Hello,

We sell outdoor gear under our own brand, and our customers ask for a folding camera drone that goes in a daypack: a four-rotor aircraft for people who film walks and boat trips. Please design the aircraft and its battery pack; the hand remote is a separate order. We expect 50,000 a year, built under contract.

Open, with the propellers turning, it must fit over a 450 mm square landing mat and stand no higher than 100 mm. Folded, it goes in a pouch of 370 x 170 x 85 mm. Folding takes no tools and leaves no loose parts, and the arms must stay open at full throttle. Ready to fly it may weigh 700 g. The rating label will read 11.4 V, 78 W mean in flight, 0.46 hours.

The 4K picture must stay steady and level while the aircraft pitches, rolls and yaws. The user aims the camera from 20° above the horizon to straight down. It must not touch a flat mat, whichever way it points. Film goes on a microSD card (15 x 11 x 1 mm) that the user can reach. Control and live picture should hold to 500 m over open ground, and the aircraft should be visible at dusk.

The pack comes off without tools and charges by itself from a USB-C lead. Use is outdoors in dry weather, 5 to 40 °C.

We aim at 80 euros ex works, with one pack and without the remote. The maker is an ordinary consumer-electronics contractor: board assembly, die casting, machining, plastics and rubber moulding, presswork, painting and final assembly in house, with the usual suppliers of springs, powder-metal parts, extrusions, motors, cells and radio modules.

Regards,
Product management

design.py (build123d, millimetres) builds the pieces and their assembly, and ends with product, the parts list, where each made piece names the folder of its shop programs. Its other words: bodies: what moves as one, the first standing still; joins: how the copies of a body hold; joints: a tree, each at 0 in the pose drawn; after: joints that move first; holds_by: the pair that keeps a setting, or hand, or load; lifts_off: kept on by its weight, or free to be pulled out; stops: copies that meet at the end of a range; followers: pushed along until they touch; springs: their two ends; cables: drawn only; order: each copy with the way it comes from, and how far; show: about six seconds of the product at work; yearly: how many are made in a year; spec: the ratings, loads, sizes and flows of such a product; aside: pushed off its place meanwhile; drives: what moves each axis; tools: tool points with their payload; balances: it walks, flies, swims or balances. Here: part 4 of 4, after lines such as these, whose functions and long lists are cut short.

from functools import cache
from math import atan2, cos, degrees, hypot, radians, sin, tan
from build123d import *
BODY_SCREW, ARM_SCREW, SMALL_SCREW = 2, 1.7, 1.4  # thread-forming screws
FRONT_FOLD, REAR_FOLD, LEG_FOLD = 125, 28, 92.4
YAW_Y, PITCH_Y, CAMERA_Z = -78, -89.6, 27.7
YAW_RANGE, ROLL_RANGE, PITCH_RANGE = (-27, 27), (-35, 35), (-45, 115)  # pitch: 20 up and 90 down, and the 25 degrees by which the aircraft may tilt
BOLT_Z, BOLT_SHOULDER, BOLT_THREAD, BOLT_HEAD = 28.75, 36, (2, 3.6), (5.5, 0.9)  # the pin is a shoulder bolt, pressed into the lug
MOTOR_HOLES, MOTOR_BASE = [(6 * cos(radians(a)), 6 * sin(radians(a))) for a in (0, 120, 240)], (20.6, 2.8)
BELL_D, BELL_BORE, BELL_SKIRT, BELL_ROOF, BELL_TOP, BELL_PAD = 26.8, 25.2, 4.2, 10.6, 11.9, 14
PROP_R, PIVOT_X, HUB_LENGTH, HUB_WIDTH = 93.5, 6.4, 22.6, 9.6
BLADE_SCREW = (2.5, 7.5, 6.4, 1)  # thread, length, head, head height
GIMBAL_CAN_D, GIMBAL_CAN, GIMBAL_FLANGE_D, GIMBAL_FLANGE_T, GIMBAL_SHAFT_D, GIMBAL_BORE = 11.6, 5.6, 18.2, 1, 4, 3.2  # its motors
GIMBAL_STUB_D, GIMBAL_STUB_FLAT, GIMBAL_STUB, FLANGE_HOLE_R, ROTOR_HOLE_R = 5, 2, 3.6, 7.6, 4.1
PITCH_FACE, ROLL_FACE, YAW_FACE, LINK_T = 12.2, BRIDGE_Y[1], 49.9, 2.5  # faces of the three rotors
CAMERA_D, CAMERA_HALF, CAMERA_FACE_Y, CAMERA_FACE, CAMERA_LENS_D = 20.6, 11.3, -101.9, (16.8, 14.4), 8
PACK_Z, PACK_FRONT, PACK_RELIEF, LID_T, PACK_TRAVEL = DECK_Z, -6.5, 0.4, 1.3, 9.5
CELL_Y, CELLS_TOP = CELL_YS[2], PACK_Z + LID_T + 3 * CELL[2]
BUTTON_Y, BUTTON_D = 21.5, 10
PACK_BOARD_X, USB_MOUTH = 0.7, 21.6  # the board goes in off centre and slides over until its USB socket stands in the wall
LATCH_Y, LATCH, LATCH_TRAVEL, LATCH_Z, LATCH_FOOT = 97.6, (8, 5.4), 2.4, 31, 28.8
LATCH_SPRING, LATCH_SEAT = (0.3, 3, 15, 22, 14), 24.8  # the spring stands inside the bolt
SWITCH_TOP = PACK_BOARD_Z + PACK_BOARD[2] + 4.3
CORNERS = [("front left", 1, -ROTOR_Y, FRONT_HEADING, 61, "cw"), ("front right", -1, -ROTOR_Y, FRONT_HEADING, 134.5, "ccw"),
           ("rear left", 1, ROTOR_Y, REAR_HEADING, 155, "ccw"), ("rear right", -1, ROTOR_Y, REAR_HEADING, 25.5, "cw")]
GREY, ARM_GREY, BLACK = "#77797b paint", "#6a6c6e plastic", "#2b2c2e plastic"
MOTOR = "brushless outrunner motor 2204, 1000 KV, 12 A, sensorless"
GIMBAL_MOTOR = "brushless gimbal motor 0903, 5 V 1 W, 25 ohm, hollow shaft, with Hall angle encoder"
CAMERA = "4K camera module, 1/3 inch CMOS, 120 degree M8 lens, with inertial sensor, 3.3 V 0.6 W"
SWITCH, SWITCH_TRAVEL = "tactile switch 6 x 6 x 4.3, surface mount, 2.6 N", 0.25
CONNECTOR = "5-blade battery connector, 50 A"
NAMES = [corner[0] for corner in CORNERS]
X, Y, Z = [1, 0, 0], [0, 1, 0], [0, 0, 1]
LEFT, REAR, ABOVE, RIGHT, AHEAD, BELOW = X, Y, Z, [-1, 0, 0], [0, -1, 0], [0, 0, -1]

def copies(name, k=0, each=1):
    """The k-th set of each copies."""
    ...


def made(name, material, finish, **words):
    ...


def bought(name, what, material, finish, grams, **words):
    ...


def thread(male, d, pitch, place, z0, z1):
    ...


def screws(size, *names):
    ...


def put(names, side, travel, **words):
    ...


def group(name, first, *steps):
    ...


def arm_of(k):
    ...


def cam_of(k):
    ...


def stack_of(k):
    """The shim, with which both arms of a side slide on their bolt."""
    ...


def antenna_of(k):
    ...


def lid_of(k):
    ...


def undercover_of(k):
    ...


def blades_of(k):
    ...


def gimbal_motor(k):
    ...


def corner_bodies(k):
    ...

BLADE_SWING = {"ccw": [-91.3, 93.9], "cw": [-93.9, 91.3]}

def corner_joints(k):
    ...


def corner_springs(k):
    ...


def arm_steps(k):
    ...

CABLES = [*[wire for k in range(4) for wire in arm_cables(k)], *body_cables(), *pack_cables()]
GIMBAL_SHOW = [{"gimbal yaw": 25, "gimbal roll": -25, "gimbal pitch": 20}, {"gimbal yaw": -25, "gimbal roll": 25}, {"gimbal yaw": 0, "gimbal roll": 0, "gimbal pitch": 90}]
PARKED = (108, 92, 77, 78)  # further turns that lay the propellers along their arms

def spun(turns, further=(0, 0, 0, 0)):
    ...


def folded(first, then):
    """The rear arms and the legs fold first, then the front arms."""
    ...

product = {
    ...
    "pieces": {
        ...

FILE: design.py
        **made("Propeller hub", "PA6-GF30", BLACK), **made("Clockwise blade", "PA6-GF30", "#505254 plastic"), **made("Anticlockwise blade", "PA6-GF30", "#505254 plastic"),
        **made("Damper", "silicone", "black rubber"), **made("Gimbal base", "PC-ABS", BLACK), **made("Yaw link", "PC-ABS", BLACK), **made("Roll yoke", "PC-ABS", BLACK),
        **made("Roll cap", "PC-ABS", BLACK), **made("Side cap", "PC-ABS", BLACK), **made("Camera front", "PC-ABS", BLACK), **made("Camera back", "PC-ABS", BLACK),
        **made("Battery shell", "PC-ABS V0", GREY), **made("Battery lid", "PC-ABS V0", ARM_GREY), **made("Power button", "PC-ABS", GREY), **made("Battery latch", "acetal (POM)", BLACK),
        **made("Main board", "FR4", "black"), **made("Gimbal board", "FR4", "black"), **made("Pack board", "FR4", "green"), **made("Lamp board", "FR4", "white"),
        **bought("Motor base", MOTOR, "aluminium 6061-T6", "black anodised", 2.6, threads=[thread(False, 2, 0.4, place, 0, MOTOR_BASE[1]) for place in MOTOR_HOLES]),
        **bought("Motor stator", MOTOR, "electrical steel M270-35A", "steel", 5),
        **bought("Motor winding", MOTOR, "copper", "copper", 5),
        **bought("Motor bearing", MOTOR, "bearing steel 100Cr6", "steel", 0.45),
        **bought("Motor bell", MOTOR, "aluminium and steel", "aluminium", 6.5, threads=[thread(False, BLADE_SCREW[0], 0.45, (s * PIVOT_X, 0), BELL_PAD, BELL_ROOF) for s in (1, -1)]),
        **bought("Motor magnets", MOTOR, "neodymium", "nickel", 3),
        **bought("Gimbal stator", GIMBAL_MOTOR, "aluminium, steel and copper", "aluminium", 2.2),
        **bought("Gimbal rotor", GIMBAL_MOTOR, "steel and neodymium", "black anodised", 2.8, threads=[thread(False, SMALL_SCREW, 0.3, (s * ROTOR_HOLE_R, 0), -GIMBAL_CAN, 2.1 - GIMBAL_CAN) for s in (1, -1)]),
        **bought("Camera module", CAMERA, "FR4 and plastic", "black plastic", 3.5),
        **bought("Camera lens", CAMERA, "glass", "#a8729c plastic", 0.2),
        **bought("GPS module", "GPS receiver module with 18 mm patch antenna and compass, 5 V 0.2 W", "FR4 and ceramic", "#c9b79a plastic", 11),
        **bought("Video module", "4K video encoder and 5 GHz Wi-Fi module with microSD socket, 5 V 2.5 W", "FR4", "#1d2a22 plastic", 9),
        **bought("Optical flow module", "optical flow sensor module with lens, 3.3 V 0.1 W", "FR4", "#1f6b3a plastic", 1.5),
        **bought("Video antenna", "5 GHz sleeve dipole antenna", "brass", "black plastic", 0.8),
        **bought("Radio antenna", "2.4 GHz printed meander dipole antenna, 34 x 4.5", "FR4", "black plastic", 0.4),
        **bought("Thermal pad", "thermal pad 14 x 14 x 2, adhesive", "silicone", "#8aa0b4 plastic", 0.5),  # squeezed by 20%, drawn free
        **bought("Cell", "lithium polymer pouch cell 744090, 3.8 V 3.2 Ah, 15 C", "aluminium foil laminate", "aluminium", 54),
        **bought("Cell thermistor", "film thermistor, NTC 10k, B 3435, with leads", "polyimide", "#b5651d plastic", 0.05),
        **bought("Sink thermistor", "film thermistor, NTC 10k, B 3435, with leads", "polyimide", "#b5651d plastic", 0.05),
        **bought("Barometer foam", "adhesive open-cell foam pad 7 x 7 x 4", "foam", "black rubber", 0.01),
        **bought("Battery plug", CONNECTOR + ", plug", "PA6 and gilt copper", "black plastic", 3),
        **bought("Battery socket", CONNECTOR + ", socket", "PA6 and gilt copper", "black plastic", 3),
        **bought("Power switch", SWITCH, "pa6", "black plastic", 0.25), **bought("Switch plunger", SWITCH, "pom", "grey plastic", 0.025),
        **bought("Blade screw", "wafer head screw M2.5 x 7.5, cross recess, thread lock", "steel", "blackened steel", 0.5, threads=[thread(True, BLADE_SCREW[0], 0.45, (0, 0), 0, -BLADE_SCREW[1])]),
        **bought("Hinge bolt", "shoulder bolt, class 12.9, black oxide, ground shoulder 3 x 36, thread M2 x 3.6 with thread lock, wafer head, cross recess", "steel", "blackened steel", 2.2,
                 threads=[thread(True, BOLT_THREAD[0], 0.4, (0, 0), -BOLT_SHOULDER, -BOLT_SHOULDER - BOLT_THREAD[1])]),
        "Hinge washer": {"bought": "ISO7089 M2"}, "Hinge nut": {"bought": "ISO4032 M2"},
        **bought("Catch screw", "thread-forming screw 1.7 x 6, washer head 7.6, cross recess", "steel", "blackened steel", 0.35, threads=[thread(True, ARM_SCREW, -0.64, (0, 0), 0, -6)]),
        **bought("Pack board screw", "thread-forming screw 1.7 x 4.5, wafer head 3.6 x 0.5, cross recess", "steel", "blackened steel", 0.1, threads=[thread(True, ARM_SCREW, -0.64, (0, 0), 0, -4.5)]),
        **bought("Link screw", "pan head screw M1.4 x 4, cross recess, nylon patch", "steel", "blackened steel", 0.07, threads=[thread(True, SMALL_SCREW, 0.3, (0, 0), 0, -4)]),
        **screws("TAPPING 2x6", "Cover screw", "Belly screw", "Main board screw", "Bridge screw"), **screws("TAPPING 1.7x6", "Undercover screw", "Pod screw", "Plug screw"),
        **screws("TAPPING 1.7x4.5", "GPS screw", "Module screw"), **screws("TAPPING 1.4x4", "Flange screw", "Gimbal board screw", "Camera screw"),
        **bought("Motor screw", "pan head screw M2 x 4, cross recess, nylon patch", "steel", "blackened steel", 0.2, threads=[thread(True, 2, 0.4, (0, 0), 0, -4)]),
        **bought("Leg pin", "knurled hinge pin 2 x 9.5", "stainless steel 304", "stainless steel", 0.25),  # its knurl, 2.2 across in one cheek, is drawn plain
        "Idler pin": {"bought": "ISO2338 3x8"}, "Detent ball": {"bought": "BALL 2.5"},
        "Idler outer ring": {"bought": "BEARING 683"}, "Idler inner ring": {"bought": "BEARING 683"},
    },
    "bodies": {
        "body": ["Frame-1"],  # the gimbal's base floats on its dampers, but counts to this body
        **{name: members for k in range(4) for name, members in corner_bodies(k).items()},
        "yaw link": ["Yaw link-1", "Gimbal rotor-1", "Gimbal stator-2", "Roll cap-1", *copies("Link screw", 0, 2), *copies("Flange screw", 1, 2)],
        "roll yoke": ["Roll yoke-1", "Gimbal rotor-2", "Gimbal stator-3", "Idler outer ring-1", "Counterweight-1", *copies("Side cap", 0, 2), *copies("Link screw", 1, 2), *copies("Flange screw", 2, 2)],
        "camera": ["Camera front-1", "Camera back-1", "Camera module-1", "Camera lens-1", "Gimbal rotor-3", "Idler pin-1", "Idler inner ring-1", *copies("Camera screw", 0, 2)],
        "battery": ["Battery shell-1", "Battery lid-1", "Pack board-1", "Battery socket-1", "Power switch-1", "Light guide-1", "Cell insulator-1",
                    *copies("Cell", 0, 3), *copies("Cell thermistor", 0, 2), *copies("Pack board screw", 0, 4)],
        "button": ["Power button-1", "Switch plunger-1"],
        "latch": ["Battery latch-1"],
    },
    "joins": [
        ["Left eye-1", "Frame-1", "glue"], ["Right eye-1", "Frame-1", "glue"], ["Vent mesh-1", "Frame-1", "glue"], ["Vent mesh-2", "Frame-1", "glue"],
        ["Heat sink-1", "Belly cover-1", "glue"], ["Thermal pad-1", "Heat sink-1", "glue"], ["Sink thermistor-1", "Heat sink-1", "glue"], ["Video antenna-2", "Belly cover-1", "glue"], ["Barometer foam-1", "Main board-1", "glue"],
        *[[cam_of(k), arm_of(k), "press"] for k in range(4)], *[[bolt, "Frame-1", "press"] for bolt in copies("Hinge bolt", 0, 2)],
        *[[follower, "Hinge bridge-1", "press"] for follower in copies("Cam follower", 1, 2)], ["Counterweight-1", "Roll yoke-1", "glue"],
        *[[f"Lamp board-{n}", f"Lamp lens-{n}", "glue"] for n in (1, 2, 3, 4)],
        *[[antenna_of(k), f"Front leg-{k + 1}", "glue"] for k in range(2)], *[[f"Leg pin-{n}", f"Front pod cover-{n}", "press"] for n in (1, 2)],
        ["Camera lens-1", "Camera module-1", "glue"], ["Roll cap-1", "Yaw link-1", "glue"], ["Side cap-1", "Roll yoke-1", "glue"], ["Side cap-2", "Roll yoke-1", "glue"],
        ["Idler outer ring-1", "Roll yoke-1", "glue"], ["Idler inner ring-1", "Idler pin-1", "press"], ["Idler pin-1", "Camera front-1", "glue"],
        ["Gimbal rotor-3", "Camera front-1", "glue"], ["Camera module-1", "Camera front-1", "glue"], ["Light guide-1", "Battery shell-1", "glue"],
        ["Battery lid-1", "Battery shell-1", "weld"],  # ultrasonic; the energy director, which melts away, is not drawn
        ["Cell-1", "Battery lid-1", "glue"], ["Cell-2", "Cell-1", "glue"], ["Cell-3", "Cell-2", "glue"],
        ["Cell insulator-1", "Cell-3", "glue"], *[[f"Cell thermistor-{n}", "Cell-3", "glue"] for n in (1, 2)], *[[f"Cable grommet-{n}", "Frame-1", "glue"] for n in (1, 2)],
        ["Battery socket-1", "Pack board-1", "solder"], ["Power switch-1", "Pack board-1", "solder"],
    ],
    "joints": [
        *[joint for k in range(4) for joint in corner_joints(k)],
        {"name": "gimbal yaw", "type": "hinge", "on": "body", "moves": "yaw link", "at": [0, YAW_Y, YAW_FACE], "axis": Z, "range": list(YAW_RANGE)},
        {"name": "gimbal roll", "type": "hinge", "on": "yaw link", "moves": "roll yoke", "at": [0, ROLL_FACE, CAMERA_Z], "axis": Y, "range": list(ROLL_RANGE)},
        {"name": "gimbal pitch", "type": "hinge", "on": "roll yoke", "moves": "camera", "at": [0, PITCH_Y, CAMERA_Z], "axis": X, "range": list(PITCH_RANGE)},
        {"name": "latch", "type": "slide", "on": "body", "moves": "latch", "at": [0, LATCH_Y, LATCH_Z], "axis": BELOW, "range": [0, LATCH_TRAVEL]},
        {"name": "battery", "type": "slide", "on": "body", "moves": "battery", "at": [0, CELL_Y, PACK_Z], "axis": Y, "range": [0, PACK_TRAVEL], "after": {"latch": LATCH_TRAVEL},
         "lifts_off": True, "holds_by": ["Battery latch-1", "Battery lid-1"]},
        {"name": "button", "type": "slide", "on": "battery", "moves": "button", "at": [0, BUTTON_Y, SWITCH_TOP], "axis": BELOW, "range": [0, SWITCH_TRAVEL]},
    ],
    "stops": [
        *[{"joint": f"{NAMES[k]} fold", "at": end, "between": [arm_of(k), "Frame-1"]} for k in range(4) for end in (0, FRONT_FOLD if k < 2 else REAR_FOLD)],
        *[{"joint": f"{NAMES[k]} leg", "at": 0, "between": [f"Front leg-{k + 1}", lid_of(k)]} for k in range(2)],
        *[{"joint": f"{NAMES[k]} leg", "at": LEG_FOLD, "between": [f"Front leg-{k + 1}", undercover_of(k)]} for k in range(2)],
        *[{"joint": f"{NAMES[k]} blade {n + 1}", "at": end, "between": [blade, f"{'Propeller hub' if (end > 0) == (CORNERS[k][5] == 'ccw') else 'Motor bell'}-{k + 1}"]}
          for k in range(4) for n, blade in enumerate(blades_of(k)) for end in BLADE_SWING[CORNERS[k][5]]],
        {"joint": "latch", "at": 0, "between": ["Battery latch-1", "Frame-1"]}, {"joint": "latch", "at": LATCH_TRAVEL, "between": ["Battery latch-1", "Belly cover-1"]},
        *[{"joint": "battery", "at": end, "between": ["Battery lid-1", "Frame-1"]} for end in (0, PACK_TRAVEL)],
    ],
    "followers": [*[{"joint": stack_of(k), "between": [cam_of(k), f"Cam follower-{k + 1}"], "toward": -1} for k in (2, 3)],
                  *[{"joint": f"{NAMES[k]} detent", "between": [f"Cam follower-{k + 1}", cam_of(k)], "toward": -1} for k in range(2)],
                  *[{"joint": f"{NAMES[k]} leg detent", "between": [f"Detent ball-{k + 1}", f"Front leg-{k + 1}"], "toward": -1} for k in range(2)]],
    "springs": [*[spring for k in range(2) for spring in corner_springs(k)],
                {"copy": "Latch spring-1", "from": ["body", [0, LATCH_Y, LATCH_SEAT]], "to": ["latch", [0, LATCH_Y, LATCH_SEAT + LATCH_SPRING[2]]]}],
    # With its propeller and the winding's 0.6 ohm a rotor reaches 8,300 rpm at 11.4 V: 3.2 N and 0.045 N m, against 1.5 N in a hover.
    # Its speed is given for the bare motor, and its peak at the controller's 12 A, which flow only while it speeds up
    "drives": [*[{"joint": f"{NAMES[k]} rotor", "by": [f"Motor stator-{k + 1}", f"Motor magnets-{k + 1}"], "rated": 0.045, "peak": 0.11, "speed": 11400 * 6} for k in range(4)],
               *[{"joint": f"gimbal {axis}", "by": gimbal_motor(k), "rated": 0.0012, "peak": 0.0018, "speed": 120} for k, axis in enumerate(("yaw", "roll", "pitch"))]],
    "tools": [{"on": "Camera lens-1", "at": [0, CAMERA_FACE_Y + 0.7, CAMERA_Z], "payload_kg": 0}],
    "cables": CABLES,
    # Wires go in with their motors, lamps and cells; they have no steps of their own
    "order": [
        *[step for k in range(4) for step in arm_steps(k)],
        group("top", "Top cover-1", put("GPS module-1", BELOW, 20), put(copies("GPS screw", 0, 2), BELOW, 20)),
        group("belly", "Belly cover-1", put("Heat sink-1", ABOVE, 20), put(["Thermal pad-1", "Sink thermistor-1"], ABOVE, 15), put(["Video module-1", "Optical flow module-1", "Video antenna-2"], ABOVE, 15),
              put(copies("Module screw", 0, 4), ABOVE, 15), put("Latch spring-1", ABOVE, 15)),
        group("bridge", "Hinge bridge-1", put(copies("Cam follower", 1, 2), BELOW, 10)),

        group("main board", "Main board-1", put("Barometer foam-1", BELOW, 10)),
        group("camera", "Camera front-1", put(["Camera module-1", "Camera lens-1"], REAR, 20), put("Camera back-1", REAR, 15), put(copies("Camera screw", 0, 2), REAR, 15)),
        # The idler's pin is pressed into its bearing on the bench, with the inner ring on the anvil; the two then slide into yoke and camera, and are bonded.
        {"group": "idler", "steps": [{"put": ["Idler outer ring-1", "Idler inner ring-1"]}, put("Idler pin-1", LEFT, 10)]},
        group("gimbal", "Gimbal base-1", put(gimbal_motor(0), ABOVE, 20), put(copies("Flange screw", 0, 2), ABOVE, 10), put("Yaw link-1", BELOW, 15), put(copies("Link screw", 0, 2), BELOW, 35),
              put(gimbal_motor(1), REAR, 20), put(copies("Flange screw", 1, 2), REAR, 10), put("Roll yoke-1", AHEAD, 25), put(copies("Link screw", 1, 2), AHEAD, 35),
              put("Counterweight-1", RIGHT, 15), put("@camera", AHEAD, 25), put("@idler", RIGHT, 20), put(gimbal_motor(2), LEFT, 20),
              put(copies("Flange screw", 2, 2), LEFT, 10), put("Side cap-1", LEFT, 10), put("Side cap-2", RIGHT, 10), put("Roll cap-1", REAR, 10),
              put("Gimbal board-1", ABOVE, 10), put(copies("Gimbal board screw", 0, 2), ABOVE, 10), put(copies("Damper", 0, 4), ABOVE, 20)),
        group("pack board", "Pack board-1", put(["Power switch-1", "Switch plunger-1"], ABOVE, 10), put("Battery socket-1", BELOW, 10)),
        group("cells", "Battery lid-1", *[put(f"Cell-{n}", ABOVE, 15) for n in (1, 2, 3)], put("Cell insulator-1", ABOVE, 10), put(copies("Cell thermistor", 0, 2), REAR, 20)),
        # The straps are soldered to the board, and the taps plugged in, before it goes into the shell. They are long enough for the cells to stand
        # behind the shell's tail while the board is screwed down, and fold up over the top cell as the lid closes.
        group("battery", "Battery shell-1", put(["Power button-1", "Light guide-1"], BELOW, 40), {"put": ["@pack board"], "path": [[-2 * PACK_BOARD_X, 0, 0], [0, 0, -40]]},
              put(copies("Pack board screw", 0, 4), BELOW, 35), put("@cells", BELOW, 35)),
        # The bolts stand first, and all of a hinge is threaded onto them, with the arms open; the nuts draw the stack down by the springs' 1.6 mm.
        {"put": ["Frame-1"]}, put(copies("Hinge bolt", 0, 2), BELOW, 45),
        put(copies("Cable grommet", 0, 2), ABOVE, 30), put(copies("Hinge spring", 0, 2), ABOVE, 45), put(copies("Cam follower", 0, 2), ABOVE, 40),
        *[put(f"@{name} arm", ABOVE, 70) for name in NAMES[:2]], put(copies("Hinge shim", 0, 2), ABOVE, 25), *[put(f"@{name} arm", ABOVE, 50) for name in NAMES[2:]],
        put("@bridge", ABOVE, 15), put(copies("Hinge washer", 0, 2), ABOVE, 10), put(copies("Hinge nut", 0, 2), ABOVE, 10), put(copies("Bridge screw", 0, 2), ABOVE, 15),
        # The nose deck is still open, so the dampers are pulled through by their tails.
        put("@gimbal", BELOW, 60), put(copies("Catch screw", 0, 2), ABOVE, 15),
        # The arms' wires are soldered with the main board held 25 mm under its seat, and their loops go up into the tower with it.
        # The battery leads come with the board, and are soldered to the plug before that is seated.
        put("@main board", BELOW, 25), put(copies("Main board screw", 0, 4), BELOW, 15),
        put(["Left eye-1", "Right eye-1", "Battery plug-1"], ABOVE, 20), put(copies("Plug screw", 0, 2), ABOVE, 15), put("@top", ABOVE, 20), put(copies("Cover screw", 0, 4), BELOW, 45),
        put(["Battery latch-1", *copies("Vent mesh", 0, 2)], BELOW, 20),
        # The belly's leads are plugged with the cover 45 mm off.
        put("@belly", BELOW, 45), put(copies("Belly screw", 0, 6), BELOW, 25),
        {"put": ["@battery"], "path": [[0, PACK_TRAVEL, 0], [0, 0, 45]], "aside": {"Battery latch-1": [0, 0, -LATCH_TRAVEL]}},
        put([blade for k in range(4) for blade in blades_of(k)], ABOVE, 20), put(copies("Propeller hub", 0, 4), ABOVE, 15), put(copies("Blade screw", 0, 8), ABOVE, 15),
    ],
    "show": [
        {"light": True, "seconds": 0.3},
        *[{"move": spun(2 * n) | gimbal, "seconds": 0.9, "steady": True} for n, gimbal in enumerate(GIMBAL_SHOW, 1)],
        {"move": spun(2 * len(GIMBAL_SHOW), PARKED) | {"gimbal pitch": 0}, "seconds": 0.6},
        {"move": folded(1, 0), "seconds": 0.6}, {"move": folded(1, 1), "seconds": 0.8}, {"move": folded(1, 0), "seconds": 0.6}, {"move": folded(0, 0), "seconds": 0.5},
    ],
    "spec": {"grams": 600, "size": [None, None, 87], "volts": 11.4, "watts": 78, "run_hours": 0.46, "use": "outdoor", "celsius": [5, 40]},
}
